We want a battery lift that carries scaffold parts up the outside of a scaffold while it's being built. Scaffolding contractors and hire firms would order it from our catalogue; today they pass everything up by hand. Think 100 sets a year. It's a mid-priced product: they'll compare it with a year of labour, but they won't forgive a dropped load. Nobody rides on it.

It has to lift 100 kg at 0.7 m/s, up to 50 m. Supply is 48 V with 1.5 kW continuous at the motor, no cable to the ground, and 60 full lifts to 20 m on one charge. The scaffold is ring-lock: 48.3 mm standards with rosettes every 500 mm, and we can't choose where those fall. Parts for 2.07 m bays must lie flat in it, those for 2.57 m bays too if you can. The crew loads it from the ground no higher than 0.9 m, and at the top the load must reach at least half a metre in over the deck, so nobody leans out. Two people carry it and set it up, every unit by hand, and the whole set with the first 2 m of whatever it climbs stays under 120 kg. It works in rain and mortar dust, in wind up to 72 km/h and down to -20 °C.

If anything in the drive breaks, the load must not fall. If the power goes, someone on the scaffold must be able to bring it down. It has to refuse an overload, and nothing may drop out on the way up. We're an ordinary hoist builder: welding, machining and assembly in house, with suppliers for castings, forgings, mouldings, profiles, gears, sheet work, printed parts, springs, coatings and electronics.

# The design

I start with the weight on the drive. The payload is 100 kg, and I allow 80 kg for everything that climbs with it. That makes 180 kg x 9.81 = 1,766 N, and at 0.7 m/s it is 1,236 W. The 1.5 kW limit therefore leaves little for losses, which will decide the gearing.

**What it climbs**

A rope winch is the obvious answer, but someone must first fix its head at the top of a scaffold that is still growing. Wind settles it. At 72 km/h the pressure is 0.5 x 1.25 x 20² = 250 Pa, or about 300 N on a square metre of carrier. Against 1,226 N of basket and load, that pulls a rope 14 degrees off plumb. Friction wheels on the standards would need 1,766 / 0.2 = 8.8 kN of squeeze in the wet, and a rosette blocks them every 500 mm. So the unit climbs a toothed rail that the crew stacks and ties to the scaffold as it grows.

The rack is module 3, with a pitch of 9.425 mm. A rail section holds 127 whole teeth, 1,197 mm, so the pitch runs on across joints. That is no multiple of 500 mm, and fixed clamps would soon miss the rosettes. The couplers therefore slide in a slotted track on the rail's back and are clamped at any height.

The rail is a welded aluminium lattice: two 30 x 30 x 2.5 side members with their centres 176 mm apart, and lighter chords 55 mm behind them. In steel the same side member would weigh 2.6 kg instead of 0.9 kg, and people carry these sections up. Two spigots locate each section, a dowel lets it seat one way only, and a tongue latches it to the one below.

**Where the load sits**

The basket must be long, so it travels parallel to the scaffold and in front of the drive unit. Fixed there, it would make the crew reach past the machine. I hang it on a frame that swivels 90 degrees about two 20 mm pins. Swung out, its end reaches about 590 mm past the axis of the standard. A pin latches it at each end of the swing. A 300 N shove at the end over the deck, 1,056 mm from the pivot, puts 300 x 1,056 / 130 = 2.4 kN on the swing latch, hence its 12 mm pin.

With the basket swung in, its centre is 485 mm in front of the rack. I take 125 kg there and 55 kg of drive unit at 150 mm: 676 Nm. The rollers that resist it are 317 mm apart in height and work in pairs, so each sees about 1.07 kN. Swung out, the load stands 440 mm to the side, and one side roller carries 1,226 x 0.44 / 0.342 = 1.6 kN. Twelve rollers run on the front, side and rear faces of the side members. Two more back the rack and keep the pinions in mesh. Eccentric spacers set them, with a nominal 0.4 mm of play for a welded rail.

The rear rollers sit on four arms that swing open, so the unit goes on and comes off from the front. Each arm has a clamping screw, a plunger behind it and a switch. If a rear roller breaks, a 6 mm steel hook meets the rail after 3 mm.

The basket floor is 2,480 mm long. An evenly spread load bends the floor frame by 490 N x (625 - 90) mm = 262 Nm between the hanging posts. The two floor rails alone have 1,900 mm³ between them: 138 MPa at rest and nearly 400 MPa in a hard stop, too much for welded aluminium. A truss on the back wall, 642 mm to its peak, takes the bending instead. How much of it the front rail still carries, about 0.35 m in front of the truss, must be worked out before release. The gate hinges at floor level and drops right down, so nobody can use it as a shelf. Perforated panels and fabric keep parts in. Coded switches stop the lift unless gate and flaps are shut.

**Drive and fall brake**

A 20-tooth pinion has a 60 mm pitch circle. With 13.5:1 behind a 3,000 rpm motor it turns at 222 rpm, which is 0.70 m/s. A worm reducer at 65 % would need 1,236 / 0.65 = 1.9 kW, so I buy a hypoid-planetary right-angle gearbox and count on 92 %. The motor's 4.8 Nm gives 4.8 x 13.5 x 0.92 / 0.03 = 1,987 N, and its 11 Nm peak 4,554 N, against 1,766 N. The teeth overlap by 19 mm, but their ends are pointed where the pinions enter from the front, which leaves about 12 mm at full thickness. Bending at the pinion's root is about 1,766 / (12 x 3 x 0.32) = 153 MPa, modest for hardened 42CrMo4. A catch at 6.5 kN, the most I expect, brings the second pinion to 564 MPa, still below the 650 MPa at which the tempered core yields. The pinion overhangs two 6205 bearings, and the nearer one sees about 3.1 kN.

The 12 Nm spring-applied brake on the motor holds three times the load, but it is no help if the gearbox or pinion breaks. So a second pinion, on its own shaft, carries an overspeed brake. Near 1.1 m/s a sprung pawl flies out into a steel ring that slips between linings. Six spring stacks of 370 N, two faces, a 58.7 mm mean radius and friction of 0.4 give 104 Nm. Friction at the ring's guided rim brings the total to about 150 Nm. That is 5.0 kN on the rack, and it slows the unit at (5,000 - 1,766) / 180 = 18 m/s². Shims set the torque in a drop test.

Without power, a ring under the right cheek lifts the holding brake through a Bowden cable. The unit sinks toward the hand and slackens the pull.

At the top, the slow-down takes 0.7² / (2 x 3) = 82 mm plus 7 mm of delay. I allow 90 mm; the wired limit comes 26 mm later and the buffer 15 mm after that. At the bottom, a 25 mm shock absorber must take 44 J of motion, 44 J of weight and some 34 J from the rotor, 122 J in all. It is rated at 136 J.

**Making a hundred**

At this volume hardly any piece pays for a die. Frames are sawn tube and bar, welded in jigs; the rail's ends are milled after welding, which makes the joints square. Plates and covers are laser-cut and folded. The arms are milled from flat bar, since 400 a year don't justify a casting. Pinions are hobbed, hardened and ground in the bore. The pinion guards and the fall brake's lid are printed in nylon powder. The head, which carries the whole basket on short lugs and pins, is galvanised S355 with vent holes for the zinc. Motor, gearbox, holding brake, bearings, load cells, latches, coupler heads and all electronics but the controller board are bought.

The battery slides out sideways and plugs in blind. The basket's lead runs on the swivel's axis, where it only twists, and sprung contacts replace a plug between head and basket. Leads from the head dip before they enter the box, so water drips off. There are no hoses.

Assembly begins with the welded chassis, then guides, weighing yoke and swivel frame, pinion cartridges, fall brake, gearmotor, control box and covers. The roller arms go on last, with the unit on its rail. The fall brake sits behind the motor and the control box, so both come off before it can be shimmed again: a workshop job.

**Against the brief**

- 100 kg at 0.7 m/s, 48 V, 1.5 kW: not fully shown. The lifting itself leaves 11 % of the rated pull; roller friction and cold grease must fit into that, and have yet to be worked out and measured.
- 50 m: to be tested. It takes 42 sections on top of the ground section, and the ties must hold them.
- 60 lifts to 20 m: met by calculation. With 78 % for gearbox, motor and inverter together, each takes 9.8 / 0.78 = 12.6 Wh, about 755 Wh in all from 1,344 Wh. The rest is for the electronics and the cold, which is to be tested.
- Rosettes at any height: met, the couplers' track runs the rail's whole length and on across the joints.
- 2.07 m parts flat: met for ledgers, missed for 320 mm decks and for that bay's diagonals, which are longer than the basket. A question to the buyer, to be settled before any lift is sold: may these, about 2.9 m long for a 2 m lift, still go up by hand? If not, the basket must grow by some 0.4 m, and its truss, head and weight be worked out again. A deck 320 mm wide has only about 3 mm to spare between the gate's stiffening tubes and the back panels, and one 76 mm deep, as many are, doesn't fit: from 65 mm above the floor, the sheets' buttons leave 302 mm. Nor would any such deck slide out over the end flap: the gate's latch posts leave 299 mm there, or about 275 mm beside the buttons. The basket must become some 60 mm wider before release, with the head's loads reckoned anew, and a stack of decks is then to be tried. The model doesn't have the wider basket yet. 2.57 m parts: missed. They don't lie flat between the flaps; I kept the basket short for handling. The extra 0.4 m above would make it long enough for all but their diagonals, so this stays open with the same question to the buyer.
- Loading height: met, 0.80 m at the landing 130 mm up.
- Reach over the deck: met, the floor ends about 550 mm past the standard's inner face.
- Set under 120 kg: met on an estimate of 90 kg, or about 100 kg with the 80 kg allowed above; to be weighed. Carrying by two people is to be tried.
- Wind, rain, dust and -20 °C: to be tested. A full descent with a pack too cold to charge puts about 960 W into a 1 kW resistor for 71 s, which is thin: its heating on the drive plate must be worked out, or a larger one fitted.
- No fall: to be tested. Friction scatter could put the slip torque anywhere from 109 to 195 Nm; even the low end gives 3.6 kN, twice the weight. A catch at 150 Nm puts about 8.9 kN on the nearer 6205 from the teeth. The single pawl also pushes the shaft aside with 150 / 0.031 = 4.8 kN, which can bring that to 13.7 kN, and to 17.8 kN if the ring slips only at 195 Nm. The static rating is 7.8 kN, so those bearings must be replaced after every catch, including the drop tests that set the shims. Before release their strength at 17.8 kN must be confirmed with the maker or larger ones fitted, and the drop test must show that they hold.
- Lowering without power: provided, to be tested.
- Overload: two load cells, read one by one, also catch a one-sided load; to be tested.
- Nothing drops out: gate and flaps are latched and watched; to be tested with real loads. At the top, an open gate would bare 1.9 m of stacked parts outside the scaffold. So the ring that releases the gate sits at the basket's outer end, about 1.6 m outside the standards there and out of reach, and the crew unloads over the end flap. Laid flat, that flap and its pins reach 0.4 m beyond the basket, about 1.0 m past the standard's axis; whether a wall behind a narrow scaffold leaves that room is to be tried.
- Price: not costed; that must be done, and set against a year of labour, before it enters the catalogue.

design.py (build123d, millimetres) builds the pieces and their assembly, and ends with product, the parts list, where each made piece names the folder of its shop programs. Part 1 of 6:

FILE: design.py
"""Scaffold material lift: a battery drive unit that climbs a toothed rail and carries a long basket.

 The drive unit sits on the rail's ground section.
The basket and the next rail section lie loose; the crew hangs the one on the head and stacks the other."""

import cmath
import functools
import math

from build123d import *


UP, DOWN, LEFT, RIGHT, FRONT, BACK = (0, 0, 1), (0, 0, -1), (-1, 0, 0), (1, 0, 0), (0, -1, 0), (0, 1, 0)
SIDES = (-1, 1)
THREAD_PITCH = {3: 0.5, 4: 0.7, 5: 0.8, 6: 1, 8: 1.25, 10: 1.5, 12: 1, 16: 1.5, 20: 1.5, 25: 1.5}  # fine from M12 on, for sensors, plungers and the shock absorber
CLEAR = {3: 3.4, 4: 4.5, 5: 5.5, 6: 6.6, 8: 9, 10: 11}  # ISO 273 medium
CLINCH = {4: (7.9, 5.4), 5: (8.7, 6.4)}  # self-clinching nuts: body, hole
TAP_DEPTH, SHAFT_TAP_DEPTH, M10_TAP_DEPTH = 15, 17, 20  # blind threads; every screw without a lock nut is set with medium threadlocker
EDGE_BREAK = 0.3  # every laser-cut or punched metal blank is deburred by brush on both faces while it is flat, which breaks its edges and the rims of its holes this much
SUNK_HOLE = {8: (9, 18), 10: (10.5, 22.5)}  # hole and countersink for ISO 10642

# Spring plungers with a bevelled pin, which latch by themselves unless they are parked: thread, pin, flats, knob, travel, thread length
SHORT_PLUNGER, LONG_PLUNGER, LOCK_PLUNGER = (16, 10, 19, 20, 8, 8), (16, 10, 19, 20, 8, 25), (20, 12, 22, 25, 10, 15)
PLUNGER_THREAD, KEEPER_HOLE = SHORT_PLUNGER[0], SHORT_PLUNGER[1] + 0.5
CABLE_LATCH_L, PULL_L, PULL_T, PULL_LUG_W, ADJUSTER_H = 36, 34, 8, 28, 12  # Bowden cables work the gate's latches and the brake's release
BOWDEN_D, BOWDEN_WIRE, BOWDEN_BEND = 4, 1.5, 22
SHORT_SENSOR_L, SENSOR_TAIL, SENSOR_NUT_H = 36, 6, 4

# Where the loose units lie: x, y, turn
BASKET_SPOT = (719, 177, -55.8)
SECTION_SPOT = (1284, 542, -33)
CARRY_HEIGHT = 950  # both are lifted over the drive unit

# Rack and pinion, DIN 867 profile
MODULE, PRESSURE_ANGLE, PINION_TEETH, BACKLASH, ROOT_R = 3, 20, 20, 0.6, 1.5
PITCH, PINION_R = math.pi * MODULE, MODULE * PINION_TEETH / 2
RACK_W, RACK_FACE, RACK_END_GAP, RACK_PIN_X = 30, 25, 0.3, 9  # the racks stop short of each other, and are pinned to the end rungs
POINT_ANGLE, POINT_DEPTH, POINT_RUN_OUT, POINTED_GAPS = 60, 7.8, 2, 3  # pointed tooth ends lead the pinions into the ground rack
PITCH_LINE = MODULE - RACK_W / 2

# Rail. A section is width, depth, wall.
RAIL_TUBE, RUNG, REAR_TUBE, TIE_BAR, RAIL_BRACE = (30, 30, 2.5), (30, 20, 3), (20, 20, 1.5), (40, 20), (10, 10)
RAIL_X, RAIL_Y, CHORD_X, CHORD_Y = 88, 40, 56, 110
RAIL_OUT, RAIL_MID, RAIL_REAR, RUNG_REAR = RAIL_X + RAIL_TUBE[0] / 2, RAIL_Y + RAIL_TUBE[1] / 2, RAIL_Y + RAIL_TUBE[1], RAIL_Y + RUNG[1]
RUNG_L, REAR_BAR_L = 2 * RAIL_X - RAIL_TUBE[0], 2 * CHORD_X - REAR_TUBE[0]
TIE_L = CHORD_Y - REAR_TUBE[1] / 2 - RUNG_REAR
SECTION_TEETH, SECTION_L = 127, 1197
SECTION_RUNGS = (15, *(132 + 227 * k for k in range(4)), 1000, 1182)  # from the top
REAR_BARS, TIE_BARS = (246, 752, 950), (46, 546, 1151)  # from the top
BRACE_ANGLE, BRACE_DROP = 55, 40
SPIGOT_FLATS, SPIGOT_D, SPIGOT_OUT, SPIGOT_IN, SPIGOT_PIN_Z = 24.5, 33, 60, 60, 42
KEY_X, KEY_D, KEY_L, KEY_OUT = -50, 10, 40, 15  # a dowel in the foot rung: a section seats one way only
TONGUE_X, TONGUE_T, TONGUE_W = -32, 20, 14  # the tongue is latched to the section below
END_STOP, END_STOP_X = (30, 60, 30), 33
GROUND_TOP, GROUND_TEETH, GROUND_RUNGS, GROUND_BARS = 790, 62, (15, 190, 400, 560), (290, 520)  # ground section
BASE_PLATE, BASE_Y, BASE_TONGUE = (220, 120, 6), 85, 60  # the shock absorber lands on the tongue
BASE_DRAIN = 12  # under each of the four upright tubes, so that no rain stands and freezes in them

# Scaffold ties. The couplers slide in a track that runs on across the joints, and are clamped at the height of any rosette
TRACK, TRACK_BACK, TRACK_SIDE, TRACK_LIP, TRACK_SLOT = (30, 25), 4, 3, 5, 11
TRACK_Y, COUPLER_PLATE, SLIDE_NUT, COUPLER_BOLT_ZS = CHORD_Y + REAR_TUBE[1] / 2, (36, 90, 12), (20, 10), (-32, 32)
ROSETTE_PITCH, FIRST_ROSETTE = 500, 441
ROSETTES = [FIRST_ROSETTE + k * ROSETTE_PITCH for k in range(4)]
WEDGE_TIP, WEDGE_TOP, WEDGE_CAP, WEDGE_GRIP = 60, 44, 56, (60, 110)  # from the rosette

# Chassis
INNER_X, PLATE_Y, PLATE_T, CHEEK_T, PANEL_T = 168, -42, 8, 6, 3
PLATE_FRONT, OUTER_X = PLATE_Y - PLATE_T, INNER_X + CHEEK_T
CHASSIS_FRONT, CHEEK_REAR, TOP_Z, PANEL_TOP = -185, 45, 935, 808
EAR_X, EAR_TIP_X, EAR_ROOT_Z, EAR_KNEE_Z = 93, 138, 800, 850
TOP_BAR, TOP_BAR_AT = (20, 2), (-74, 916)
RIB_T, RIB_ZS, RIB_BOLT_Y = 15, (242, 484, 584, 749), 0
CROSS_BEAM, CROSS_Z, STUB_POST, STUB_L = (30, 60, 4), 600, (30, 30, 2.5), 36
CROSS_TOP, CROSS_FRONT = CROSS_Z + CROSS_BEAM[0], CHASSIS_FRONT + 1
ROOF_Z, ROOF_DEPTH, ROOF_SLOPE, ROOF_LIP, ROOF_SKIRT, ROOF_T = 612, 166, 5, 22, 34, 2
LAMP_AT, LAMP_SPAN, LOOM_Z = (52, -22), 50, 586
CLIP_XS, CLIP_Z, CLIP_H, CLIP_SCREW = (-92, 30), 220, 12, 11
PANEL_SCREWS = ((-105, 392), (-140, 392), (-165, 432))  # they hold a lead inside the left panel
HANDLE_FOOT, HANDLE_SPAN, HANDLE_ANGLE, HANDLE_H = (-18, 422), 180, 43, 64
HANDLE_WAY = (-math.cos(math.radians(HANDLE_ANGLE)), math.sin(math.radians(HANDLE_ANGLE)))
HANDLE_MID, HANDLE_HEAD = ([a + run * b for a, b in zip(HANDLE_FOOT, HANDLE_WAY)] for run in (HANDLE_SPAN / 2, HANDLE_SPAN))
BRACKET_W, BRACKET_T, BRACKET_Z, BRACKET_SCREWS, RAIL_SENSOR_ZS, TOP_SENSOR_Z = 84, 3, (765, 866, 891), ((-15, 780), (15, 780)), (819, 846), 881
# Either rail sensor starts the slow-down as it runs off the rack's top: from 0.7 m/s at 3 m/s2, with 10 ms of delay, that takes 90 mm
TOP_RAMP, TOP_LIMIT_Z, BOTTOM_LIMIT_Z, RACK_GAP = 90, 730, 106, 6  # the final limits run off the two ends of the rack
RAIL_SENSOR_L = 65  # the load leans the unit's top off the rack and its foot toward it, so the upper sensors stand near and the bottom limit far

# Battery bay and foot
BAY_Z, BAY_TOP, BAY_FRONT, BAY_REAR, HOOD_T, TRAY_T = 90, 210, -330, -5, 3, 2
BAY_FLOOR, BAY_CEILING, BAY_END = BAY_Z + TRAY_T, BAY_TOP - HOOD_T, OUTER_X - TRAY_T
HOOD_HEM_Z, HOOD_NOTCH = 111, (104, 20)
GUIDE, GUIDE_Z, GUIDE_SCREW_XS, DISC_X, DISC_D = (20, 15, 330), 163, (-155, -12.5, 12.5, 155), -89, 80
SLIDE, SLIDE_YS, SLIDE_SCREW_X = (25, 10, 320), (-280, -105), 130
DOOR_X, DOOR_AXIS, DOOR_HINGE_YS, KNOB_YS, KNOB_Z, KNOB_OUT = -175, (-186, 82), (-232, -40), (-223, -82), 201, 95
SILL, LATCH_BAR, SILL_YS, LATCH_BAR_YS, GROUND_SENSOR_Y = 15, 12, (-320, 27), (-260, -45), 12
FOOT_W, FOOT_NECK, FOOT_T, FOOT_WALL_Y, FOOT_Z, FOOT_KNEE_Y, FOOT_TOE_Y = 364, (320, 70), 3, -262, 15, -420, -452
SLOPE_W, SLOPE_WINDOW, SLOPE_TOP_Y, SLOPE_ANGLE, FOOT_HANDLE_SPAN, FOOT_HANDLE_DOWN = 306, (144, 66), -325, 52, 190, 46
WHEEL_D, WHEEL_W, WHEEL_X, WHEEL_Y, WHEEL_PIN_L = 80, 25, 135, -45, 30
BATTERY, BATTERY_LID_H, BATTERY_WALL = (290, 240, 76), 16, 3
GASKET, GASKET_GROOVE = (1.5, 2), (2, 1.5)  # width and height
BATTERY_AT = (2, BAY_FRONT + 138.5, BAY_FLOOR + SLIDE[1])
CELLS_X, CELLS_Y, PLUG_Y, PLUG_Z = 2.5, 27, -76, 45  # cells, and the plug on the battery's far end
SOCKET_Y, SOCKET_Z = BATTERY_AT[1] + PLUG_Y, BATTERY_AT[2] + PLUG_Z
SOCKET, PLUG_PINS, PLUG_SHROUD = (54, 30, 12), ((-10, 0), (10, 0)), 3  # the live half, on the battery, has sunk contacts
LEAD_X, LEAD_YS = 165, (SOCKET_Y - 12, SOCKET_Y + 12)
KEY_RIB, KEY_RIB_Y, PACK_BAR_L = (10, 8), 60, 270
DOOR_PAD = (12, 4.5)  # the pads press the battery home by its handles
DAMPER_AT, DAMPER, DAMPER_STROKE, DAMPER_BUTTON = (45, -30), (25, 106), 25, (23, 12)
DAMPER_POST, DAMPER_BLOCK_T, LIMIT_LEAD_AT = (40, 40, 2.5), 20, (55, -61)  # the post leads its force past the battery into the drive plate

# Roller groups: what lies behind their wings
GROUP_ZS = (318, 660)
ROLLER_R, ROLLER_PLAY, ROLLER_W, ROLLER_STANDOFF, ROLLER_BEARING = 21, 0.4, 22, 7, (12, 32, 15.9)  # bearing 3201; the play takes up a welded rail's scatter
ECCENTRIC, SETTING_ANGLE = 0.75, 30  # each roller is set to the rail by turning its spacer
BLOCK_X, BLOCK_Y, BLOCK_T, BLOCK_SCREW_YS, HINGE_BLOCK_X = RAIL_OUT + 2, (-15, CHEEK_REAR), 25, (4, 18), 140
CRANK_T, CRANK_R, CRANK_Y, CRANK_TAIL, CRANK_ARM = 24, 14, 33, -36, (77, 107)
CRANK_X, BLOCK_DZ = INNER_X - CRANK_R, 25
CRANK_NOTCH, CRANK_W = 6, 24
ARM_LATCH_AT, ARM_SWITCH_X = (INNER_X - CRANK_W - LONG_PLUNGER[1] / 2 - 0.5, -3), INNER_X - CRANK_W / 2
CRANK_OPEN = 2 * math.degrees(math.atan(CRANK_NOTCH / CRANK_R))
GRIP_Y, GRIP_THREAD, GRIP_OUT, WING_T, WING_SCREW_YS = -25, 25, 111, 5, (68, 88)
HOOK_T, HOOK_GAP, HOOK_TIP_X, HOOK_PAD_X, HOOK_PAD_H, HOOK_SCREWS = 6, 3, 80, 120, 14, ((131, 92), (157, 92))
FLAG_T, FLAG_H, FLAG_LAP, FLAG_GAP, FLAG_SCREWS = 2, 22, 2, 2, ((-14, -5.5), (-14, 5.5))  # a steel flag reaches just past its switch's axis
POST_D, POST_L, COUNTER_X = 28, 49, RACK_W / 2 + ROLLER_R
STOP_POST, STOP_POST_L, STOP_POST_Z, BUFFER, BUFFER_OUT = (30, 30), 51, 640, (30, 30), 36
CLIMB = GROUND_TOP + SECTION_L - END_STOP[2] - BUFFER[1] - STOP_POST[1] / 2 - STOP_POST_Z
TOP_LANDING = GROUND_TOP + SECTION_L - RAIL_SENSOR_ZS[1] + TOP_RAMP  # 26 short of the final limit, 41 short of the buffer

# Drive train and overspeed brake
PINION_X = PITCH_LINE - PINION_R
PINION_GAPS = (54, 34)  # counted down the ground rack
DRIVE_Z, SAFETY_Z = (GROUND_TOP - k * PITCH for k in PINION_GAPS)
HOUSING_D, HOUSING_FLANGE, HOUSING_T, HOUSING_PCD = 68, 104, 12, 88
HOUSING_Y = PLATE_FRONT - HOUSING_T
BEARING_ZS, BEARING_W, PINION_Z, PINION_W, PINION_RECESS = (4, 49), 15, 68, 28, 6  # pinions, guards and counter rollers stay off the rungs as the load leans the unit in
SHAFT_END, STUB_D, STUB_END = PINION_Z + PINION_W - PINION_RECESS - 0.5, 20, 40
END_WASHER_T, SUNK_DEPTH = 6, 0.04
GUARD_R, GUARD_Z, GUARD_SCREW_Z, GUARD_SCREW_ANGLES = 37, 34, 41, (120, 240)
PINION_KEYWAY, STUB_KEYWAY = (8.06, 15.8), (6.05, 12.8)  # DIN 6885 hub keyways, D10: width, and floor from the axis
PINION_KEY, STUB_KEY = (8, 7, 20, PINION_Z + 10.3, 8.5), (6, 6, 28, -20, 6.5)  # DIN 6885: width, height, length, middle, floor
RATIO, MOTOR_OFFSET, MOTOR_DEPTH, MOTOR_RISE, MOTOR_L, MOTOR_PCD = 13.5, 40, 178, 62, 130, 115
MOTOR_RATED, MOTOR_PEAK, PULL = 4.8, 11, 0.92 * RATIO / (PINION_R / 1000)  # N m, and N on the rack for each N m
MOTOR_AT = (PINION_X - MOTOR_OFFSET, HOUSING_Y - MOTOR_DEPTH, DRIVE_Z + MOTOR_RISE)
BRAKE_D, BRAKE_L, BRAKE_PCD, ENCODER_PLATE_T, READER_SCREWS = 103, 42.8, 90, 4, ((33.4, -14), (33.4, 14))
FRICTION_T, RELEASE_Z, RELEASE_LIFT, RELEASE_ARM = 2, 21, 6, 74
RELEASE_AT = (148, 29, 214)  # the ring that releases the brake hangs under the right cheek, on the scaffold's side
BRAKE_Z = MOTOR_L + FRICTION_T
DRUM_D, DRUM_H, DRUM_PCD, LINING_T, CATCH_D, CATCH_T, PRESS_T = 165, 27, 142, 2, 124.8, 8, 5
PRESS_Z, PILOT_RING = DRUM_H + 2 * LINING_T + CATCH_T, (130, 125, 8)  # a dry bush, in which the catch ring's ground rim runs against the pawl's side thrust
DISCS, DISC_SPRING, STACK_H, SHOULDER_L = 9, (20, 10.2, 0.8), 10.6, 20  # a stack is 12.15 high when free, and presses with 370 N
SHIM = (16, 10, 1.4)  # the slip torque is set by these in a drop test, and again as the linings wear: 0.1 more adds 5 %
DRUM_RIM = PRESS_Z + PRESS_T + STACK_H + SHIM[2] - SHOULDER_L  # the screws' shoulders seat here
STACK_ANGLE, LID_SCREW_ANGLE = 24, 54
BRAKE_LID_Z, BRAKE_LID_T, LID_SEAL_Z, LID_SEAL_CORD, LID_WELL_FLOOR = (14, 67), 2.5, 20, 3, 3
CATCH_TIP, CATCH_ROOT, CATCH_FACE_ANGLE = 46, 54, 168
HUB_R, CARRIER_BACK, PAWL_Z, PAWL_PIVOT, PAWL_NOSE, PAWL_SPRING_ANGLE = 16, 17, DRUM_H + LINING_T, 31, (44.5, 165), 55
PAWL_PLAY = 0.6  # end play under the washer: the pawl swings freely on the thickest plate that is rolled as 8 mm
PAWL_PIN_D, PAWL_BUSH_D, PAWL_PIN_END, PAWL_SEAT, HUB_SEAT = 12, 14, PAWL_Z + CATCH_T + PAWL_PLAY, 30, 13
PAWL_SPRING = dict(wire=0.5, outer=5.5, active_coils=10, free_length=23, fitted_length=PAWL_SEAT - HUB_SEAT)  # trips at 1.1 m/s
PAWL_FLAG_T, PAWL_FLAG_XS, PAWL_FLAG_YS, PAWL_FLAG_Z, PAWL_FLAG_SCREWS = 1.5, (-34, -21), (-7, 19), 53, ((-29, 7), (-29, 15))

# Drive cover and control box
COVER_X, COVER_Y, COVER_Z, COVER_T, COVER_BEVEL, COVER_SCREW_ZS = (-138, -27), (-312, -190), (214, 574), 1.5, 16, (255, 315)
STEADY_AT, STEADY_SPACER, STEADY_STUD = (-302, 270), 25, 30  # an adjustable stud steadies the cover's free edge on the box
BOX_X, BOX_Y, BOX_Z, BOX_T, BOX_SEAM_X, BOX_NOTCH = (22, 157), (-308, -140), (BAY_TOP, 570), 2, 143, (125, 297)
BOX_WALL_Y = BOX_Y[1] - BOX_T
BOX_FEET, DOOR_SCREW_ZS, DOOR_SCREW_Y = ((70, -128), (100, -128), (40, -288), (108, -288)), (228, 390, 552), -296
DOOR_TAB, DOOR_TAB_L, DOOR_TAB_ZS, DOOR_SHIFT = (12, 6, 2), 30, (325, 535), 9  # they hook behind the seal frame
SEAL_Y, BOX_OPENING_X, BOX_OPENING_Z, SEAL_W, SEAL_T = BOX_Y[0] + 2 * BOX_T, (30, 137), (221, 561), 5, 3
CLEAR_BUTTONS, STOP_AT, START_AT, KEY_AT, MAIN_AT, AERIAL_AT = ((84, 497), (84, 439)), (84, 396), (82, 356), (117, 357), (80, 253), (79, 303)
INVERTER_AT, CONTACTOR_AT, CONVERTER_AT, BOARD_AT, RADIO_AT, RESISTOR_AT = (73, 300), (55, 425), (120, 425), (83.5, 511), (65, -215), (140, 435)
BOARD, BOARD_HOLES, STANDOFF_H = (104, 96, 1.6), tuple((x, y) for x in (-47, 47) for y in (-43, 43)), 10
BOARD_PLUGS = {"left cell": (-36, 41), "limits": (-22.5, 41), "low rail": (-10, 41), "high rail": (-0.5, 41), "top": (9, 41), "basket": (21.5, 41), "right cell": (35.5, 41),
               "left lamp": (-46, 28), "brake": (-46, -6), "coil": (-46, -24), "right lamp": (46, 28), "arms": (46, 14), "ground": (46, -2), "supply": (46, -24),
               "stop": (-36.5, -41), "up": (-24.5, -41), "down": (-15, -41), "start": (-6.5, -41), "key": (1.5, -41), "radio": (17.5, -41), "inverter": (36.5, -41)}
MOTOR_ENTRY, SIDE_ENTRIES, REAR_ENTRIES = (-240, 445), ((-252, 226), (-276, 226), (-205, 507)), ((138, 372), (138, 345), (138, 318))  # one gland for each lead
TOP_ENTRIES, ENTRY_D, ENTRY_PCD, LEAD_D, DRIP_Z = ((55, -215), (90, -215), (125, -215)), 20, 9, 3, 555  # under the roof, three leads in each seal
TERMINAL_Y, TERMINAL_Z = SOCKET_Y, 256
INVERTER_TAPS, UPRIGHT_TAPS, TERMINAL_TAPS = [(a * 38, b * 66) for a in SIDES for b in SIDES], ((0, -24), (0, 24)), ((0, -16), (0, 16))
PLUG_TAPS, RADIO_EARS, RESISTOR_EARS = ((-22, 0), (22, 0)), ((-34, 0), (34, 0)), ((0, -100), (0, 100))
RADIO_SCREWS = [(RADIO_AT[0] + u, RADIO_AT[1]) for u, _ in RADIO_EARS]

# Head: a weighing yoke, and the swivel frame that carries the basket
BEAM, BEAM_X, BEAM_ZS, FRAME_POST, FRAME_POST_X = (40, 40, 2, 3), (-203, 214), (700, 790), (25, 25, 1.5, 2.5), 162
PIVOT = (194, -212)
BEAM_TOP, BEAM_FRONT = BEAM_ZS[1] + BEAM[0] / 2, PIVOT[1] - BEAM[1] / 2
YOKE, YOKE_L, YOKE_ZS, YOKE_Y, CELL_X = (40, 30, 3, 4), 330, (698, 793), CHASSIS_FRONT + 15, 112  # behind the swivel frame
YOKE_TOP, YOKE_BOTTOM = YOKE_ZS[1] + YOKE[0] / 2, YOKE_ZS[0] - YOKE[0] / 2
LUG_T, PIVOT_LUG_T, BOSS_L, SLEEVE, HEAD_LATCH_X = 8, 10, 40.5, (14, 2.5), -158
STOP_PIN_D, STOP_PIN_L, STOP_ARM, BUSH_FLANGE, PIVOT_PLAY = 16, YOKE_TOP + LUG_T - BEAM_TOP + BEAM[0], 54, 1.5, 0.8
OPEN_STOP, SHUT_STOP = (PIVOT[0] - STOP_ARM, PIVOT[1]), (-188, PIVOT[1] + (BEAM[1] + STOP_PIN_D) / 2)
PIVOT_D, PIVOT_SEAT, PIVOT_PIN_L, BUSH = 20, 28.5, 40, (23, 11.5, 30)  # bush: outside, length, flange
LUG_ROOT, LUG_REAR, LUG_END, LUG_CLEAR = 130, YOKE_Y + YOKE[1] / 2, 224, 4
SWING_LATCH, SWING_HOLE = (130, -12), LOCK_PLUNGER[1] + 1  # from the pivot, with the basket swung in
BEAM_CAP_T, BEAM_PLUG_X, POST_VENT = 2, -125, 5
CONTACT_X, CONTACT_THREAD, CONTACT_H, CONTACT_PAD = -55, 20, 22, (15, 4)  # sprung contacts take the safety chain to the basket
STAY, STAY_BLOCK = (30, 2), (30, 25, 25)
STAY_SCREW_Y, CELL_H = PLATE_FRONT - STAY_BLOCK[1] / 2, YOKE_BOTTOM - STAY[1] - CROSS_TOP
SHIELD_T, SHIELD_SCREWS = 3, ((-55, YOKE_ZS[0]), (55, YOKE_ZS[0]), (-85, YOKE_ZS[1]), (85, YOKE_ZS[1]))
PEG, PEG_Y, SADDLE, STRAP_T, SENSOR_DROP, LEAD_HOLE_XS = (50, 20, 35), -218, (72, 42, 3), 2, 12, (105, 136)
PEG_PLAY, WINDOW_R, PEG_WELD_ROOM = 0.6, 1, 5  # a chamfer under the hanger's window clears the 3 mm fillet weld round the peg
SENSOR_Z, SENSOR_SCREW_X = BEAM_ZS[0] - BEAM[0] / 2 - SENSOR_DROP - 7, 20

# Basket
HALF_L, BASKET_W, SKID, SKID_X = 1250, 370, (20, 25, 2), 240
FRONT_RAIL, BACK_RAIL, CROSS_TUBE, ARM_TUBE = (20, 20, 2), (30, 20, 2), (20, 20, 1.5), (40, 20, 2)
FRAME_Z = SKID[1] + FRONT_RAIL[1] / 2
FRAME_TOP, CROSS_XS, CROSS_L = SKID[1] + FRONT_RAIL[1], (670, 1240), BASKET_W - FRONT_RAIL[0] - BACK_RAIL[0]
FLOOR_T, FLOOR_LIP, CAP_T, KING_HOLE_ZS = 1.5, 38, 3, (490, 555)
TRUSS_TUBE, END_POST, DIAGONAL, STRUT, PEAK_Z = (25, 25, 1.5), (20, 25, 1.5), (15, 20, 1.5), (15, 15, 1.5), 642
TRUSS_FRONT = BASKET_W - TRUSS_TUBE[1]
CHORD_LINE, DIAGONAL_LINE, STRUT_LINE, BRACE_LINE = ((0, 632), -17), ((0, 56), 19), ((195, 559), -47), ((0, 386), -10)  # a point and a slope for each
MOUNT_POST, MOUNT_X, HANGER_Z, HANGER_T, MOUNT_BEAM, MOUNT_BEAM_L = (40, 40, 2.5), 90, 190, 15, (40, 20, 1.5), 1000
MOUNT_Y, HANGER_HALF = BASKET_W + MOUNT_POST[1], 125
DOUBLER, DOUBLER_L, DOUBLER_MITRE = (SKID[1], ARM_TUBE[0], 2), 230, 45  # under each floor arm, from the foot of its mount post
BASKET_LOCK_X, LOCK_T = 140, LOCK_PLUNGER[5]  # two pins catch under the head's upper beam, one on either side of the hanger
BASKET_LOCK_Z, LOCK_Y = HANGER_Z - BEAM[0] - LOCK_PLUNGER[1] / 2 - 1, MOUNT_Y - 0.5 - LOCK_T
HUNG = (0, BEAM_FRONT - 0.5 - MOUNT_Y, BEAM_TOP - HANGER_Z)
HEAD_Y, HANGER_LEAD_Y = PIVOT[1] - HUNG[1], 400  # the head's beams, and the leads' way through the hanger
SWING_LATCH_AT = (PIVOT[0] + SWING_LATCH[0], HEAD_Y + SWING_LATCH[1])
HOLE_D, HOLE_PITCH, ROW_PITCH, PANEL_SHEET, PANEL_FLANGE = 8, 12, 10.4, 1.5, 14  # perforation Rv 8-12
GATE_HALF, GATE_Z, GATE_TOP, GATE_RAIL, GATE_POST, GATE_POST_X = 558, FRAME_TOP + 1, 435, (30, 15, 1.5), (20, 30, 1.5), 247
WEB_Y, STRIP_END, STRIP_H, PANEL_H, UPPER_Z, BACK_UPPER_Z = -6.5, 1240, 110, 95, 308.5, 305
STRIP_X, STRIP_Z, LOWER_Z = (GATE_HALF + STRIP_END) / 2, GATE_Z + STRIP_H / 2, GATE_Z + GATE_RAIL[1] + PANEL_H / 2
SHORT_L = GATE_HALF - GATE_POST_X - 1.5 * GATE_POST[0]
SHORT_X = GATE_POST_X + GATE_POST[0] / 2 + SHORT_L / 2
BACK_WALL = (0, TRUSS_FRONT - PANEL_SHEET - WEB_Y, FRAME_TOP + FLOOR_T - GATE_Z)  # the back wall repeats the front one
BAR, BAR_AT, LEVER, LEVER_X, LEVER_L, LEVER_ANGLE = (20, 2), (-85, 215), (25, 1.5), 348, 132, 45
TORQUE_TUBE, TORQUE_Z = (25, 20, 1.5), 96  # ties the middle of the gate to its latches
BAR_HALF = GATE_POST_X - GATE_POST[0] / 2
HINGE_RISE, GATE_HINGE_XS, FLAP_HINGE_YS = 9, (350, 1033), (100, 272)
GATE_HINGE_OUT, GATE_DROP = 18, 189  # the gate drops right down, so that nothing can lie on it; pushed on, its posts meet the skids
FLAP_TUBE, FLAP_Y, FLAP_TOP, PIN_D, PIN_YS, PIN_L = (20, 20, 1.5), (2, 368), 255, 14, tuple(107 * (k - 1.5) for k in range(4)), 185
FLAP_X, GATE_LATCH_Y, GATE_LATCH_Z, FLAP_LATCH_Z, LATCH_T = HALF_L + FLAP_TUBE[0] / 2, 14, 122, 222, SHORT_PLUNGER[5]
KEEPER_X, KEEPER_W, KEEPER_TOP, KEEPER_SCREW_ZS = HALF_L - 1 - LATCH_T, 45, 145, (58, 135)  # the gate latches into two posts of the floor frame
GATE_CATCH_X, FLOOR_HALF = KEEPER_X - 2 - LATCH_T, KEEPER_X - 1
GATE_PULL_AT, BOWDEN_HOLE_X = (-1020, 11, 170), 1080  # one ring, at the end that is out of reach at the top, draws both latches
FLAP_SWITCH, FLAP_SWITCH_AT, FLAP_SWITCH_SCREWS, MAGNET_T = (36, 20, 13), (36, 170), ((-11, 0), (11, 0)), 6  # it closes only with both gate and flap shut
LEAD_HOLE = 8
FABRIC_T, LOOP_L, SHEET_PLATE_T, SHEET_TOP, SHEET_TAIL, SHEET_HEM_Z = 1, 52, 6, 362, (1228, 210), 148
FABRIC_Y = WEB_Y + PANEL_SHEET
STRIP_LOOPS = tuple((STRIP_X + HOLE_PITCH * k, STRIP_Z + 2 * ROW_PITCH) for k in (-27, -21, -7, 8))
GATE_LOOPS = tuple((SHORT_X + HOLE_PITCH * k, LOWER_Z + 2 * ROW_PITCH) for k in (-8, 3))
TAIL_BOLTS = (*((STRIP_X + HOLE_PITCH * k, STRIP_Z + 4 * ROW_PITCH) for k in (24, 26)), (1190, 198), (1215, 178))
TAB_BOLTS = ((574, 343), (574, 312))
CORNER_BOLTS = tuple((HOLE_PITCH * k, BACK_UPPER_Z - BACK_WALL[2] + ROW_PITCH * r) for k in (42, 45) for r in (0, 4))
APRON_BOLTS = tuple((SHORT_X + HOLE_PITCH * k, UPPER_Z - 2 * ROW_PITCH) for k in (-9, 9))
PANEL_BOLTS = tuple((SHORT_X + 10.5 * HOLE_PITCH, UPPER_Z + r * ROW_PITCH) for r in (1, 3))
LEFT_BOLTS = ((SHORT_X - 9.5 * HOLE_PITCH, LOWER_Z + 3 * ROW_PITCH), (SHORT_X - 9 * HOLE_PITCH, LOWER_Z))
BACK_APRON_BOLTS = tuple((HOLE_PITCH * k, BACK_UPPER_Z - BACK_WALL[2] - 4 * ROW_PITCH) for k in (4, 18, 33))
BACK_LOOPS = tuple((HOLE_PITCH * k, STRIP_Z + 2 * ROW_PITCH) for k in (15, 30))


# ---------------------------------------------------------------- features

def at(x, y, z, way=UP, across=None):
    """A place whose z axis points along way and whose x axis points across."""
    return Plane((x, y, z), x_dir=across or (BACK if abs(way[0]) > 0.9 else RIGHT), z_dir=way).location


def polar(r, angle):
    return r * math.cos(math.radians(angle)), r * math.sin(math.radians(angle))


def circle_of(d, count, first=0):
    return [polar(d / 2, first + 360 * k / count) for k in range(count)]


def mirrored(half):
    """A symmetric outline from its right half."""
    return [*half, *((-c[0], *c[1:]) for c in reversed(half) if c[0])]


def outline(corners, plane=Plane.XY):
    """A sketch through corners (u, v) or (u, v, radius)."""
    with BuildSketch() as sketch:
        Polygon(*[c[:2] for c in corners], align=None)
        for u, v, radius in (c for c in corners if len(c) > 2):
            fillet(sketch.vertices().sort_by_distance((u, v, 0))[0], radius)
    return plane * sketch.sketch


def pad(corners, height, plane=Plane.XY, mode=Mode.ADD):
    extrude(outline(corners, plane), amount=height, dir=plane.z_dir, mode=mode)


def rounded(u0, u1, v0, v1, radius):
    return [(u0, v0, radius), (u1, v0, radius), (u1, v1, radius), (u0, v1, radius)]


def folded(line, t):
    """The section of a sheet that lies to the left of line, bent with an inside radius of one thickness."""
    ways = [(Vector(*b) - Vector(*a)).normalized() for a, b in zip(line, line[1:])]
    near, far = [], []
    for point, a, b in zip(line, ways[:1] + ways, ways + ways[-1:]):
        shift = Vector(-a.Y - b.Y, a.X + b.X) * (t / (1 + a.dot(b)))
        turn = a.cross(b).Z
        radii = ((), ()) if abs(turn) < 1e-9 else ((2 * t,), (t,)) if turn > 0 else ((t,), (2 * t,))
        near.append((*point, *radii[0]))
        far.append((point[0] + shift.X, point[1] + shift.Y, *radii[1]))
    return near + far[::-1]


def break_edges(sheet, t, size):
    """Chamfers the outline of a sheet piece along both its faces."""
    is_across = lambda edge: abs(edge.length - t) < 1e-3
    cuts = [face for face in sheet.faces() if any(map(is_across, face.edges()))]
    if size:
        chamfer([edge for face in cuts for edge in face.edges() if not (is_across(edge) or edge.is_closed)], size)


def block(x0, x1, y0, y1, z0, z1, mode=Mode.ADD):
    with Locations(((x0 + x1) / 2, (y0 + y1) / 2, (z0 + z1) / 2)):
        Box(abs(x1 - x0), abs(y1 - y0), abs(z1 - z0), mode=mode)


def rods(d, starts, length, way=UP, mode=Mode.ADD):
    with Locations(*[at(*(*start, 0)[:3], way) for start in starts]):
        Cylinder(d / 2, length, align=(Align.CENTER, Align.CENTER, Align.MIN), mode=mode)


def holes(d, starts, depth, way=UP):
    rods(d, starts, depth, way, Mode.SUBTRACT)


def drilled(d, starts, depth, way=UP):
    """Blind holes that end in the drill's point."""
    holes(d, starts, depth, way)
    with Locations(*[at(*(Vector(*start) + Vector(way) * depth), way) for start in starts]):
        Cone(d / 2, 0, d / 2 / math.tan(math.radians(59)), align=(Align.CENTER, Align.CENTER, Align.MIN), mode=Mode.SUBTRACT)


def tapped(d, starts, depth, way=UP):
    """Blind threads, drilled three pitches deeper."""
    holes(d, starts, depth, way)
    drilled(round(d - THREAD_PITCH[d] + 0.01, 1), starts, depth + 3 * THREAD_PITCH[d], way)


def keyway(width, floor, z0, z1):
    block(0, floor, -width / 2, width / 2, z0, z1, Mode.SUBTRACT)


def sunk(d, starts, depth):
    """Countersunk holes for ISO 10642, opening upward."""
    with Locations(*starts):
        CounterSinkHole(SUNK_HOLE[d][0] / 2, SUNK_HOLE[d][1] / 2, depth, counter_sink_angle=90)


def pointing(places):
    """V-cuts along tooth gaps, which point the ends of the teeth. Each starts at its place on the end face and runs out along x."""
    half = POINT_DEPTH * math.tan(math.radians(POINT_ANGLE / 2))
    with BuildPart(mode=Mode.PRIVATE) as cut:
        turned([(0, 0), (half, 0), (0, -POINT_DEPTH)])
        pad([(-half, 0), (0, -POINT_DEPTH), (half, 0)], 3 * MODULE, Plane.YZ)
    add([place * cut.part for place in places], mode=Mode.SUBTRACT)


def turned(profile):
    """Revolves (r, z) corners about z."""
    revolve(outline(profile, Plane.XZ), axis=Axis.Z)


def ring_profile(outer, bore, z0, z1, c=0.3):
    r, b = outer / 2, bore / 2
    return [(b, z0), (r - c, z0), (r, z0 + c), (r, z1 - c), (r - c, z1), (b, z1)]


def ring(outer, bore, z0, z1):
    turned([(bore / 2, z0), (outer / 2, z0), (outer / 2, z1), (bore / 2, z1)])


def hexagon(flats, z0, height, mode=Mode.ADD):
    pad(circle_of(flats / math.cos(math.pi / 6), 6), height, Plane.XY.offset(z0), mode)


def stock(section, length, start=0, end=0):
    """A length of bar (w, h) or tube (w, h, wall[, radius]) along z, mitred by start and end."""
    w, h, wall, radius = (*section, 0, 0)[:4]
    spare = 2 * w if start or end else 0
    with BuildSketch(Plane.XY.offset(-spare)) as profile:
        RectangleRounded(w, h, radius) if radius else Rectangle(w, h)
        if radius > wall:
            RectangleRounded(w - 2 * wall, h - 2 * wall, radius - wall, mode=Mode.SUBTRACT)
        elif wall:
            Rectangle(w - 2 * wall, h - 2 * wall, mode=Mode.SUBTRACT)
    extrude(profile.sketch, amount=length + 2 * spare)
    if spare:
        split(bisect_by=Plane((0, 0, 0), z_dir=(-math.tan(math.radians(start)), 0, 1)), keep=Keep.TOP)
        split(bisect_by=Plane((0, 0, length), z_dir=(-math.tan(math.radians(end)), 0, 1)), keep=Keep.BOTTOM)


def cut_length(section, length, start=0, end=0):
    with BuildPart() as piece:
        stock(section, length, start, end)
    return piece.part


def pipe(section, length):
    with BuildPart() as piece:
        ring(section[0], section[0] - 2 * section[1], 0, length)
    return piece.part


def plate(corners, t, *drillings):
    """A flat piece; each drilling is a diameter and its places."""
    with BuildPart() as piece:
        pad(corners, t)
        for d, spots in drillings:
            holes(d, spots, t)
    return piece.part


def lathe_piece(profile):
    with BuildPart() as piece:
        turned(profile)
    return piece.part


def beside(line, distance):
    """The line that runs parallel, so far to its left."""
    (point, slope), step = line, polar(distance, line[1] + 90)
    return (point[0] + step[0], point[1] + step[1]), slope


def member(line, first, last):
    """A truss member on line between two cutting lines: its start, slope, length and mitres."""
    (x, z), slope = line
    runs = [((p[0] - x) * math.sin(math.radians(a)) - (p[1] - z) * math.cos(math.radians(a))) / math.sin(math.radians(a - slope)) for p, a in (first, last)]
    step = polar(runs[0], slope)
    return (x + step[0], z + step[1]), slope, runs[1] - runs[0], *((slope - a) % 180 - 90 for _, a in (first, last))


POST_SIDE, CHORD_UNDERSIDE = ((TRUSS_TUBE[0] / 2, 0), 90), beside(CHORD_LINE, -TRUSS_TUBE[0] / 2)
CHORD_CUT = member(CHORD_LINE, POST_SIDE, ((HALF_L, 0), 90))
END_POST_CUT = member(((HALF_L - END_POST[0] / 2, 0), 90), ((0, FRAME_TOP), 0), CHORD_UNDERSIDE)
DIAGONAL_CUT = member(DIAGONAL_LINE, POST_SIDE, CHORD_UNDERSIDE)
STRUT_CUT = member(STRUT_LINE, CHORD_UNDERSIDE, beside(DIAGONAL_LINE, DIAGONAL[0] / 2))
BRACE_CUT = member(BRACE_LINE, POST_SIDE, beside(STRUT_LINE, -STRUT[0] / 2))
TIE_UNDERSIDE = SECTION_L - TIE_BARS[0] - TIE_BAR[0] / 2
RAIL_BRACE_CUT = member(((REAR_BAR_L / 2, TIE_UNDERSIDE - BRACE_DROP), -BRACE_ANGLE), ((0, TIE_UNDERSIDE), 0), ((REAR_BAR_L / 2, 0), 90))


# ---------------------------------------------------------------- rail

def make_side_member():
    with BuildPart() as tube:
        stock(RAIL_TUBE, SECTION_L)
        holes(6, [(0, -RAIL_TUBE[1] / 2, SPIGOT_PIN_Z)], RAIL_TUBE[1], BACK)
    return tube.part


def make_ground_member():
    return cut_length(RAIL_TUBE, GROUND_TOP - BASE_PLATE[2])


def make_rung():
    with BuildPart() as tube:
        stock(RUNG, RUNG_L)
        for side, d in ((1, CLEAR[6]), (-1, 11)):  # the screw's head passes through the rear wall
            holes(d, [(0, side * RUNG[1] / 2, RUNG_L / 2)], RUNG[2], (0, -side, 0))
    return tube.part


def end_rung(*drillings):
    """A solid rung, to which the rack is screwed and pinned."""
    stock(RUNG[:2], RUNG_L)
    for d, x in ((CLEAR[6], 0), (6, RACK_PIN_X), *drillings):
        holes(d, [(0, -RUNG[1] / 2, RUNG_L / 2 + x)], RUNG[1], BACK)


def make_top_rung():
    with BuildPart() as bar:
        end_rung((CLEAR[10], END_STOP_X))
        holes(KEY_D + 0.3, [(-RUNG[0] / 2, 0, RUNG_L / 2 + KEY_X)], RUNG[0], RIGHT)
    return bar.part


def make_foot_rung():
    with BuildPart() as bar:
        end_rung()
        holes(KEY_D, [(-RUNG[0] / 2, 0, RUNG_L / 2 + KEY_X)], RUNG[0], RIGHT)
    return bar.part


def make_rear_chord():
    return cut_length(REAR_TUBE, SECTION_L)


def make_ground_chord():
    return cut_length(REAR_TUBE, GROUND_TOP - BASE_PLATE[2])


def make_rail_tie():
    return cut_length(REAR_TUBE, TIE_L)


def make_rear_bar():
    return cut_length(REAR_TUBE, REAR_BAR_L)


def make_tie_bar():
    return cut_length(TIE_BAR, REAR_BAR_L)


def make_top_tie_bar():
    with BuildPart() as bar:  # holds the plunger that locks the next section on
        stock(TIE_BAR, REAR_BAR_L)
        holes(PLUNGER_THREAD, [(0, -TIE_BAR[1] / 2, REAR_BAR_L / 2 + TONGUE_X)], TIE_BAR[1], BACK)
    return bar.part


def make_rail_tongue():
    root, face, bar_z = CHORD_Y - TIE_BAR[1] / 2, TRACK_Y - LONG_PLUNGER[5] - 1, SECTION_L - TIE_BARS[-1]
    low, high = bar_z - TIE_BAR[0] / 2, bar_z + TIE_BAR[0] / 2
    with BuildPart() as tongue:  # carries the pull at the rear of a joint
        pad([(root, high), (face - TONGUE_W, high, 5), (face - TONGUE_W, -SPIGOT_OUT, 3), (face, -SPIGOT_OUT, 2), (face, low - 14, 10), (root, low)], TONGUE_T)
        holes(KEEPER_HOLE, [(face, -TIE_BARS[0], TONGUE_T / 2)], TONGUE_W, LEFT)
    return tongue.part


TRACK_SECTION = mirrored([(TRACK_SLOT / 2, TRACK[1]), (TRACK_SLOT / 2, TRACK[1] - TRACK_LIP), (TRACK[0] / 2 - TRACK_SIDE, TRACK[1] - TRACK_LIP), (TRACK[0] / 2 - TRACK_SIDE, TRACK_BACK)])
TRACK_SECTION += mirrored([(-TRACK[0] / 2, TRACK[1]), (-TRACK[0] / 2, 0)])


def track(length, rungs):
    with BuildPart() as channel:
        pad(TRACK_SECTION, length)
        holes(10.5, [(0, 0, length - z) for z in rungs], TRACK_BACK, BACK)  # the rack's screws go in through these
    return channel.part


def make_tie_track():
    return track(SECTION_L, SECTION_RUNGS)


def make_ground_track():
    return track(GROUND_TOP - BASE_PLATE[2], GROUND_RUNGS)


def make_coupler_plate():
    w, h, t = COUPLER_PLATE
    with BuildPart() as piece:
        pad(rounded(-w / 2, w / 2, -h / 2, h / 2, 4), t)
        holes(CLEAR[10], [(0, z) for z in COUPLER_BOLT_ZS], t)
        sunk(10, [(0, 0, t)], t)
    return piece.part


def make_slide_nut():
    length = COUPLER_PLATE[1]
    with BuildPart() as nut:  # two bolts squeeze the track's lips between this and the coupler plate
        stock(SLIDE_NUT, length)
        holes(10, [(0, -SLIDE_NUT[1] / 2, length / 2 + z) for z in COUPLER_BOLT_ZS], SLIDE_NUT[1], BACK)
    return nut.part


def make_rail_brace():
    return cut_length(RAIL_BRACE, *RAIL_BRACE_CUT[2:])


RACK_ROOT = PITCH_LINE + 1.25 * MODULE
ENTRY_GAPS = [-(gap + k) * PITCH for gap in PINION_GAPS for k in range(-POINTED_GAPS, POINTED_GAPS + 1)]


def rack(teeth, screws, pins):
    """It hangs from z = 0, and ends in half a gap at both ends so that the pitch runs on across a joint."""
    lean, top, foot = math.tan(math.radians(PRESSURE_ANGLE)), -RACK_END_GAP, RACK_END_GAP - teeth * PITCH
    flank = [(RACK_ROOT, PITCH / 4 + 1.25 * MODULE * lean), (-RACK_W / 2, PITCH / 4 - MODULE * lean)]
    tooth = [*flank, *((x, -z) for x, z in reversed(flank))]
    edge = [(x, z - (k + 0.5) * PITCH) for k in range(teeth) for x, z in tooth]
    pad([(RACK_W / 2, top), (RACK_ROOT, top), *edge, (RACK_ROOT, foot), (RACK_W / 2, foot)], RACK_FACE, Plane.XZ.offset(-RACK_FACE / 2))
    tapped(6, [(0, RACK_FACE / 2, -z) for z in screws], 13, FRONT)
    holes(6, [(RACK_PIN_X, RACK_FACE / 2, -z) for z in pins], RACK_FACE, FRONT)

def make_rack():
    with BuildPart() as bar:
        rack(SECTION_TEETH, SECTION_RUNGS, (SECTION_RUNGS[0], SECTION_RUNGS[-1]))
    return bar.part


def make_ground_rack():
    with BuildPart() as bar:
        rack(GROUND_TEETH, GROUND_RUNGS, GROUND_RUNGS[:1])
        pointing([at(RACK_ROOT - POINT_RUN_OUT, -RACK_FACE / 2, z, FRONT, LEFT) for z in ENTRY_GAPS])
    return bar.part


SPIGOT_PROFILE = [(0, -SPIGOT_OUT), (8, -SPIGOT_OUT), (SPIGOT_D / 2, 16 - SPIGOT_OUT), (SPIGOT_D / 2, SPIGOT_IN - 5), (SPIGOT_D / 2 - 5, SPIGOT_IN), (0, SPIGOT_IN)]


def make_spigot():
    with BuildPart() as spigot:
        turned(SPIGOT_PROFILE)
        block(-SPIGOT_FLATS / 2, SPIGOT_FLATS / 2, -SPIGOT_FLATS / 2, SPIGOT_FLATS / 2, -SPIGOT_OUT, SPIGOT_IN, Mode.INTERSECT)
        holes(6, [(0, -SPIGOT_D / 2, SPIGOT_PIN_Z)], SPIGOT_D, BACK)
    return spigot.part


def make_end_stop():
    with BuildPart() as stop:  # moves up to the topmost section
        stock((END_STOP[0], END_STOP[2]), END_STOP[1])
        tapped(10, [(0, 0, 0)], M10_TAP_DEPTH)
    return stop.part


def make_base_plate():
    (w, d, t), (x, y), half = BASE_PLATE, DAMPER_AT, BASE_TONGUE / 2
    first, *others = rounded(-w / 2, w / 2, -d / 2, d / 2, 8)
    tongue = [(x - half, -d / 2, 8), (x - half, y - half - BASE_Y, 8), (x + half, y - half - BASE_Y, 8), (x + half, -d / 2, 8)]
    drains = [(s * u, v - BASE_Y) for u, v in ((RAIL_X, RAIL_MID), (CHORD_X, CHORD_Y)) for s in SIDES]
    return plate([first, *tongue, *others], t, (14, [(s * RAIL_X, d / 2 - 22) for s in SIDES]), (BASE_DRAIN, drains))


# ---------------------------------------------------------------- chassis

def make_drive_plate():
    axles = [(PINION_X, z) for z in (DRIVE_Z, SAFETY_Z)]
    with BuildPart() as sheet:
        pad(mirrored([(INNER_X, BAY_TOP), (INNER_X, TOP_Z), (EAR_TIP_X, TOP_Z, 5), (EAR_X, EAR_KNEE_Z, 5), (EAR_X, EAR_ROOT_Z, 8)]), PLATE_T)
        for window in ((62, 108, 250, 530), (-95, 95, 560, 610)):
            pad(rounded(*window, 15), PLATE_T, mode=Mode.SUBTRACT)
        holes(HOUSING_D, axles, PLATE_T)
        holes(CLEAR[8], [(x + u, z + v) for x, z in axles for u, v in circle_of(HOUSING_PCD, 4, 45)], PLATE_T)
        holes(CLEAR[10], [(COUNTER_X, z) for z in (DRIVE_Z, SAFETY_Z, STOP_POST_Z)], PLATE_T)
        holes(6, BRACKET_SCREWS, PLATE_T)
        holes(12, [(0, TOP_LIMIT_Z), *((s * ARM_SWITCH_X, z) for s in SIDES for z in GROUP_ZS)], PLATE_T)
        holes(4, [(x, CLIP_Z + CLIP_SCREW) for x in CLIP_XS], PLATE_T)
        holes(4, [(RESISTOR_AT[0], RESISTOR_AT[1] + v) for _, v in RESISTOR_EARS], PLATE_T)
    return sheet.part


def make_cheek():
    gap = CRANK_T / 2 + 2
    notches = [c for z in GROUP_ZS for c in ((CHEEK_REAR, z - gap), (CRANK_Y - CRANK_NOTCH, z - gap), (CRANK_Y - CRANK_NOTCH, z + gap), (CHEEK_REAR, z + gap))]
    edge = [(PLATE_FRONT, BAY_TOP), (CHEEK_REAR, BAY_TOP, 10), *notches, (CHEEK_REAR, 785, 10), (-12, 815, 10), (-12, TOP_Z, 8), (-94, TOP_Z, 8), (-94, 900, 8), (PLATE_FRONT, 862, 8)]
    bolts = [*((y, z + s * BLOCK_DZ) for z in GROUP_ZS for s in SIDES for y in BLOCK_SCREW_YS), *((RIB_BOLT_Y, z) for z in RIB_ZS), HANDLE_FOOT]
    return plate(edge, CHEEK_T, (CLEAR[8], bolts), (CLEAR[10], [(GRIP_Y, z) for z in GROUP_ZS]))  # the router breaks its edges by EDGE_BREAK


PANEL_EDGE = [(CHASSIS_FRONT, BAY_TOP), (PLATE_FRONT, BAY_TOP), (PLATE_FRONT, PANEL_TOP), (CHASSIS_FRONT, PANEL_TOP, 6)]


def make_side_panel():
    low, high, back = CROSS_TOP + STUB_L, YOKE_BOTTOM + LUG_CLEAR, LUG_REAR + LUG_CLEAR  # the lower lug passes through the notch
    return plate([*PANEL_EDGE, (CHASSIS_FRONT, high), (back, high, 3), (back, low, 3), (CHASSIS_FRONT, low)], PANEL_T, (CLEAR[8], [HANDLE_HEAD]))


def make_left_panel():
    return plate(PANEL_EDGE, PANEL_T, (CLEAR[8], [HANDLE_HEAD]), (CLEAR[4], PANEL_SCREWS))


def make_rib():
    with BuildPart() as rib:
        pad([(0, 0), (0, 56), (-20, 56, 3), (-56, 10, 3), (-56, 0)], RIB_T, Plane.XY.offset(-RIB_T / 2))
        tapped(8, [(0, RIB_BOLT_Y - PLATE_Y, 0)], 16, LEFT)
    return rib.part


def make_top_bar():
    return pipe(TOP_BAR, 2 * INNER_X)


def make_cross_beam():
    half = OUTER_X - PANEL_T
    with BuildPart() as tube:
        stock(CROSS_BEAM, 2 * half)
        for side, d in ((1, CLEAR[8]), (-1, 15)):  # the screw's head passes through the lower wall
            holes(d, [(side * CROSS_BEAM[0] / 2, CROSS_FRONT + CROSS_BEAM[1] / 2 - YOKE_Y, half + s * CELL_X) for s in SIDES], CROSS_BEAM[2], (-side, 0, 0))
    return tube.part


def make_stub_post():
    return cut_length(STUB_POST, STUB_L)  # catches the yoke if a load cell breaks


def make_stay_block():
    with BuildPart() as bar:
        stock(STAY_BLOCK[:2], STAY_BLOCK[2])
        holes(8, [(0, 0)], STAY_BLOCK[2])
    return bar.part


def pull_lug(reach):
    half = PULL_LUG_W / 2
    return plate([(-half, -reach), (half, -reach), (half, half, 8), (-half, half, 8)], PULL_T, (PLUNGER_THREAD, [(0, 0)]))


def make_release_lug():
    return pull_lug(INNER_X - RELEASE_AT[0])


def make_roof():
    corner = 2 * ROOF_T + 1
    with BuildPart() as roof:
        pad(folded([(INNER_X, -ROOF_SKIRT), (INNER_X, 0), (-INNER_X, 0), (-INNER_X, -ROOF_SKIRT)], ROOF_T), ROOF_DEPTH - corner, Plane.XZ.offset(-ROOF_DEPTH))
        pad(folded([(4 * corner, 0), (0, 0), (0, -ROOF_LIP)], ROOF_T), 2 * (INNER_X - corner), Plane.YZ.offset(corner - INNER_X))
        holes(CLEAR[4], [(-INNER_X, LAMP_AT[0] + k * LAMP_SPAN / 2, LAMP_AT[1]) for k in (-1, 0, 1)], 2 * INNER_X, RIGHT)
    return roof.part


def make_sensor_bracket():
    half, (low, high, top), t = BRACKET_W / 2, BRACKET_Z, BRACKET_T
    with BuildPart() as bracket:
        pad(folded([(half, -24), (half, 0), (-half, 0), (-half, -24)], t), high - low, Plane.XY.offset(low))
        pad([(-20, high), (20, high), (20, top, 3), (-20, top, 3)], t, Plane.XZ)
        for d, spots in ((CLEAR[6], BRACKET_SCREWS), (12.5, [(0, z) for z in RAIL_SENSOR_ZS]), (CLEAR[4], [(0, TOP_SENSOR_Z)])):
            holes(d, [(x, 0, z) for x, z in spots], t, FRONT)
    return bracket.part


# ---------------------------------------------------------------- battery bay and foot

def make_bay_hood():
    with BuildPart() as hood:
        pad(folded([(BAY_REAR, BAY_TOP), (BAY_FRONT, BAY_TOP), (BAY_FRONT, HOOD_HEM_Z)], HOOD_T), 2 * OUTER_X, Plane.YZ.offset(-OUTER_X))
        pad(rounded(-HOOD_NOTCH[0] / 2, HOOD_NOTCH[0] / 2, BAY_Z, HOOD_HEM_Z + HOOD_NOTCH[1], 4), HOOD_T, Plane.XZ.offset(-BAY_FRONT - HOOD_T), Mode.SUBTRACT)
        holes(CLEAR[5], [(x, BAY_FRONT, GUIDE_Z) for x in (*GUIDE_SCREW_XS, DISC_X)], HOOD_T, BACK)
        holes(CLINCH[5][1], [(x, y, BAY_CEILING) for x, y in BOX_FEET], HOOD_T)
        holes(12, [(*LIMIT_LEAD_AT, BAY_CEILING), *((LEAD_X, y, BAY_CEILING) for y in LEAD_YS)], HOOD_T)
    return hood.part


def make_bay_tray():
    front = BAY_FRONT + HOOD_T
    with BuildPart() as tray:
        pad(folded([(front, 140), (front, BAY_Z), (BAY_REAR, BAY_Z), (BAY_REAR, BAY_CEILING)], TRAY_T), 2 * OUTER_X, Plane.YZ.offset(-OUTER_X))
        holes(CLEAR[4], [(s * SLIDE_SCREW_X, y, BAY_Z) for s in SIDES for y in SLIDE_YS], TRAY_T)
        holes(DAMPER[0] + 2, [(*DAMPER_AT, BAY_Z)], TRAY_T)
        holes(12.5, [(0, BAY_REAR, BOTTOM_LIMIT_Z)], TRAY_T, FRONT)
    return tray.part


def make_bay_end():
    y0, y1 = BAY_FRONT + HOOD_T + TRAY_T, BAY_REAR - TRAY_T
    return plate(rounded(y0, y1, BAY_FLOOR, BAY_CEILING, 3), TRAY_T, (CLEAR[4], [(SOCKET_Y + u, SOCKET_Z) for u, _ in PLUG_TAPS]))


def make_sill():
    with BuildPart() as bar:
        stock((SILL, SILL), SILL_YS[1] - SILL_YS[0])
        holes(4, [(-SILL / 2, 0, GROUND_SENSOR_Y - SILL_YS[0] + s * 8) for s in SIDES], SILL, RIGHT)
    return bar.part


def make_latch_bar():
    with BuildPart() as bar:
        stock((LATCH_BAR, LATCH_BAR), LATCH_BAR_YS[1] - LATCH_BAR_YS[0])
        holes(6, [(-LATCH_BAR / 2, 0, y - LATCH_BAR_YS[0]) for y in KNOB_YS], LATCH_BAR, RIGHT)
    return bar.part


def make_rear_guide():
    return cut_length(REAR_TUBE, SLIDE[2])


def make_damper_post():
    return cut_length(DAMPER_POST, BAY_CEILING - BAY_FLOOR)


def make_damper_block():
    with BuildPart() as bar:
        stock(DAMPER_POST[:2], DAMPER_BLOCK_T)
        holes(DAMPER[0], [(0, 0)], DAMPER_BLOCK_T)
    return bar.part


def make_hold_down_bar():
    return cut_length((LATCH_BAR, LATCH_BAR), PACK_BAR_L)  # keeps jolts off the battery's plug


def make_key_rib():
    return cut_length(KEY_RIB, PACK_BAR_L)


def make_front_guide():
    with BuildPart() as bar:
        stock(GUIDE[:2], GUIDE[2])
        holes(5, [(0, -GUIDE[1] / 2, GUIDE[2] / 2 + x) for x in (*GUIDE_SCREW_XS, DISC_X)], GUIDE[1], BACK)
    return bar.part


def make_battery_slide():
    w, t, length = SLIDE
    return plate(rounded(-length / 2, length / 2, -w / 2, w / 2, 5), t, (4, [(s * SLIDE_SCREW_X, 0) for s in SIDES]))


def make_bay_disc():
    with BuildPart() as disc:
        ring(DISC_D, CLEAR[5], 0, TRAY_T)
    return disc.part


def make_bay_door(edge_break=EDGE_BREAK):
    low, y0, y1 = DOOR_AXIS[1] + HINGE_RISE, BAY_FRONT + 8, BAY_REAR - 3
    with BuildPart() as door:
        pad(folded([(DOOR_AXIS[0] - 9, low), (DOOR_X, low), (DOOR_X, BAY_TOP)], TRAY_T), y1 - y0, Plane.XZ.offset(-y1))
        holes(CLEAR[6], [(DOOR_X, y, KNOB_Z) for y in KNOB_YS], TRAY_T, LEFT)
        holes(CLEAR[4], [(DOOR_AXIS[0], y, low) for y in DOOR_HINGE_YS], TRAY_T)
        break_edges(door, TRAY_T, edge_break)
    return door.part


def make_foot(edge_break=EDGE_BREAK):
    toe = FOOT_T * math.cos(math.atan2(FOOT_Z - FOOT_T, FOOT_KNEE_Y - FOOT_TOE_Y))
    line = [(FOOT_WALL_Y + 35, BAY_Z), (FOOT_WALL_Y, BAY_Z), (FOOT_WALL_Y, FOOT_Z), (FOOT_KNEE_Y, FOOT_Z), (FOOT_TOE_Y, toe)]
    with BuildPart() as foot:
        pad(folded(line, FOOT_T), FOOT_W, Plane.YZ.offset(-FOOT_W / 2))
        for s in SIDES:
            block(s * FOOT_NECK[0] / 2, s * FOOT_W / 2, FOOT_WALL_Y, 0, FOOT_NECK[1], BAY_Z, Mode.SUBTRACT)
        break_edges(foot, FOOT_T, edge_break)
    return foot.part


SLOPE_WAY = Vector(0, *polar(-1, SLOPE_ANGLE))
SLOPE_NORMAL = Vector(0, *polar(1, SLOPE_ANGLE + 90))
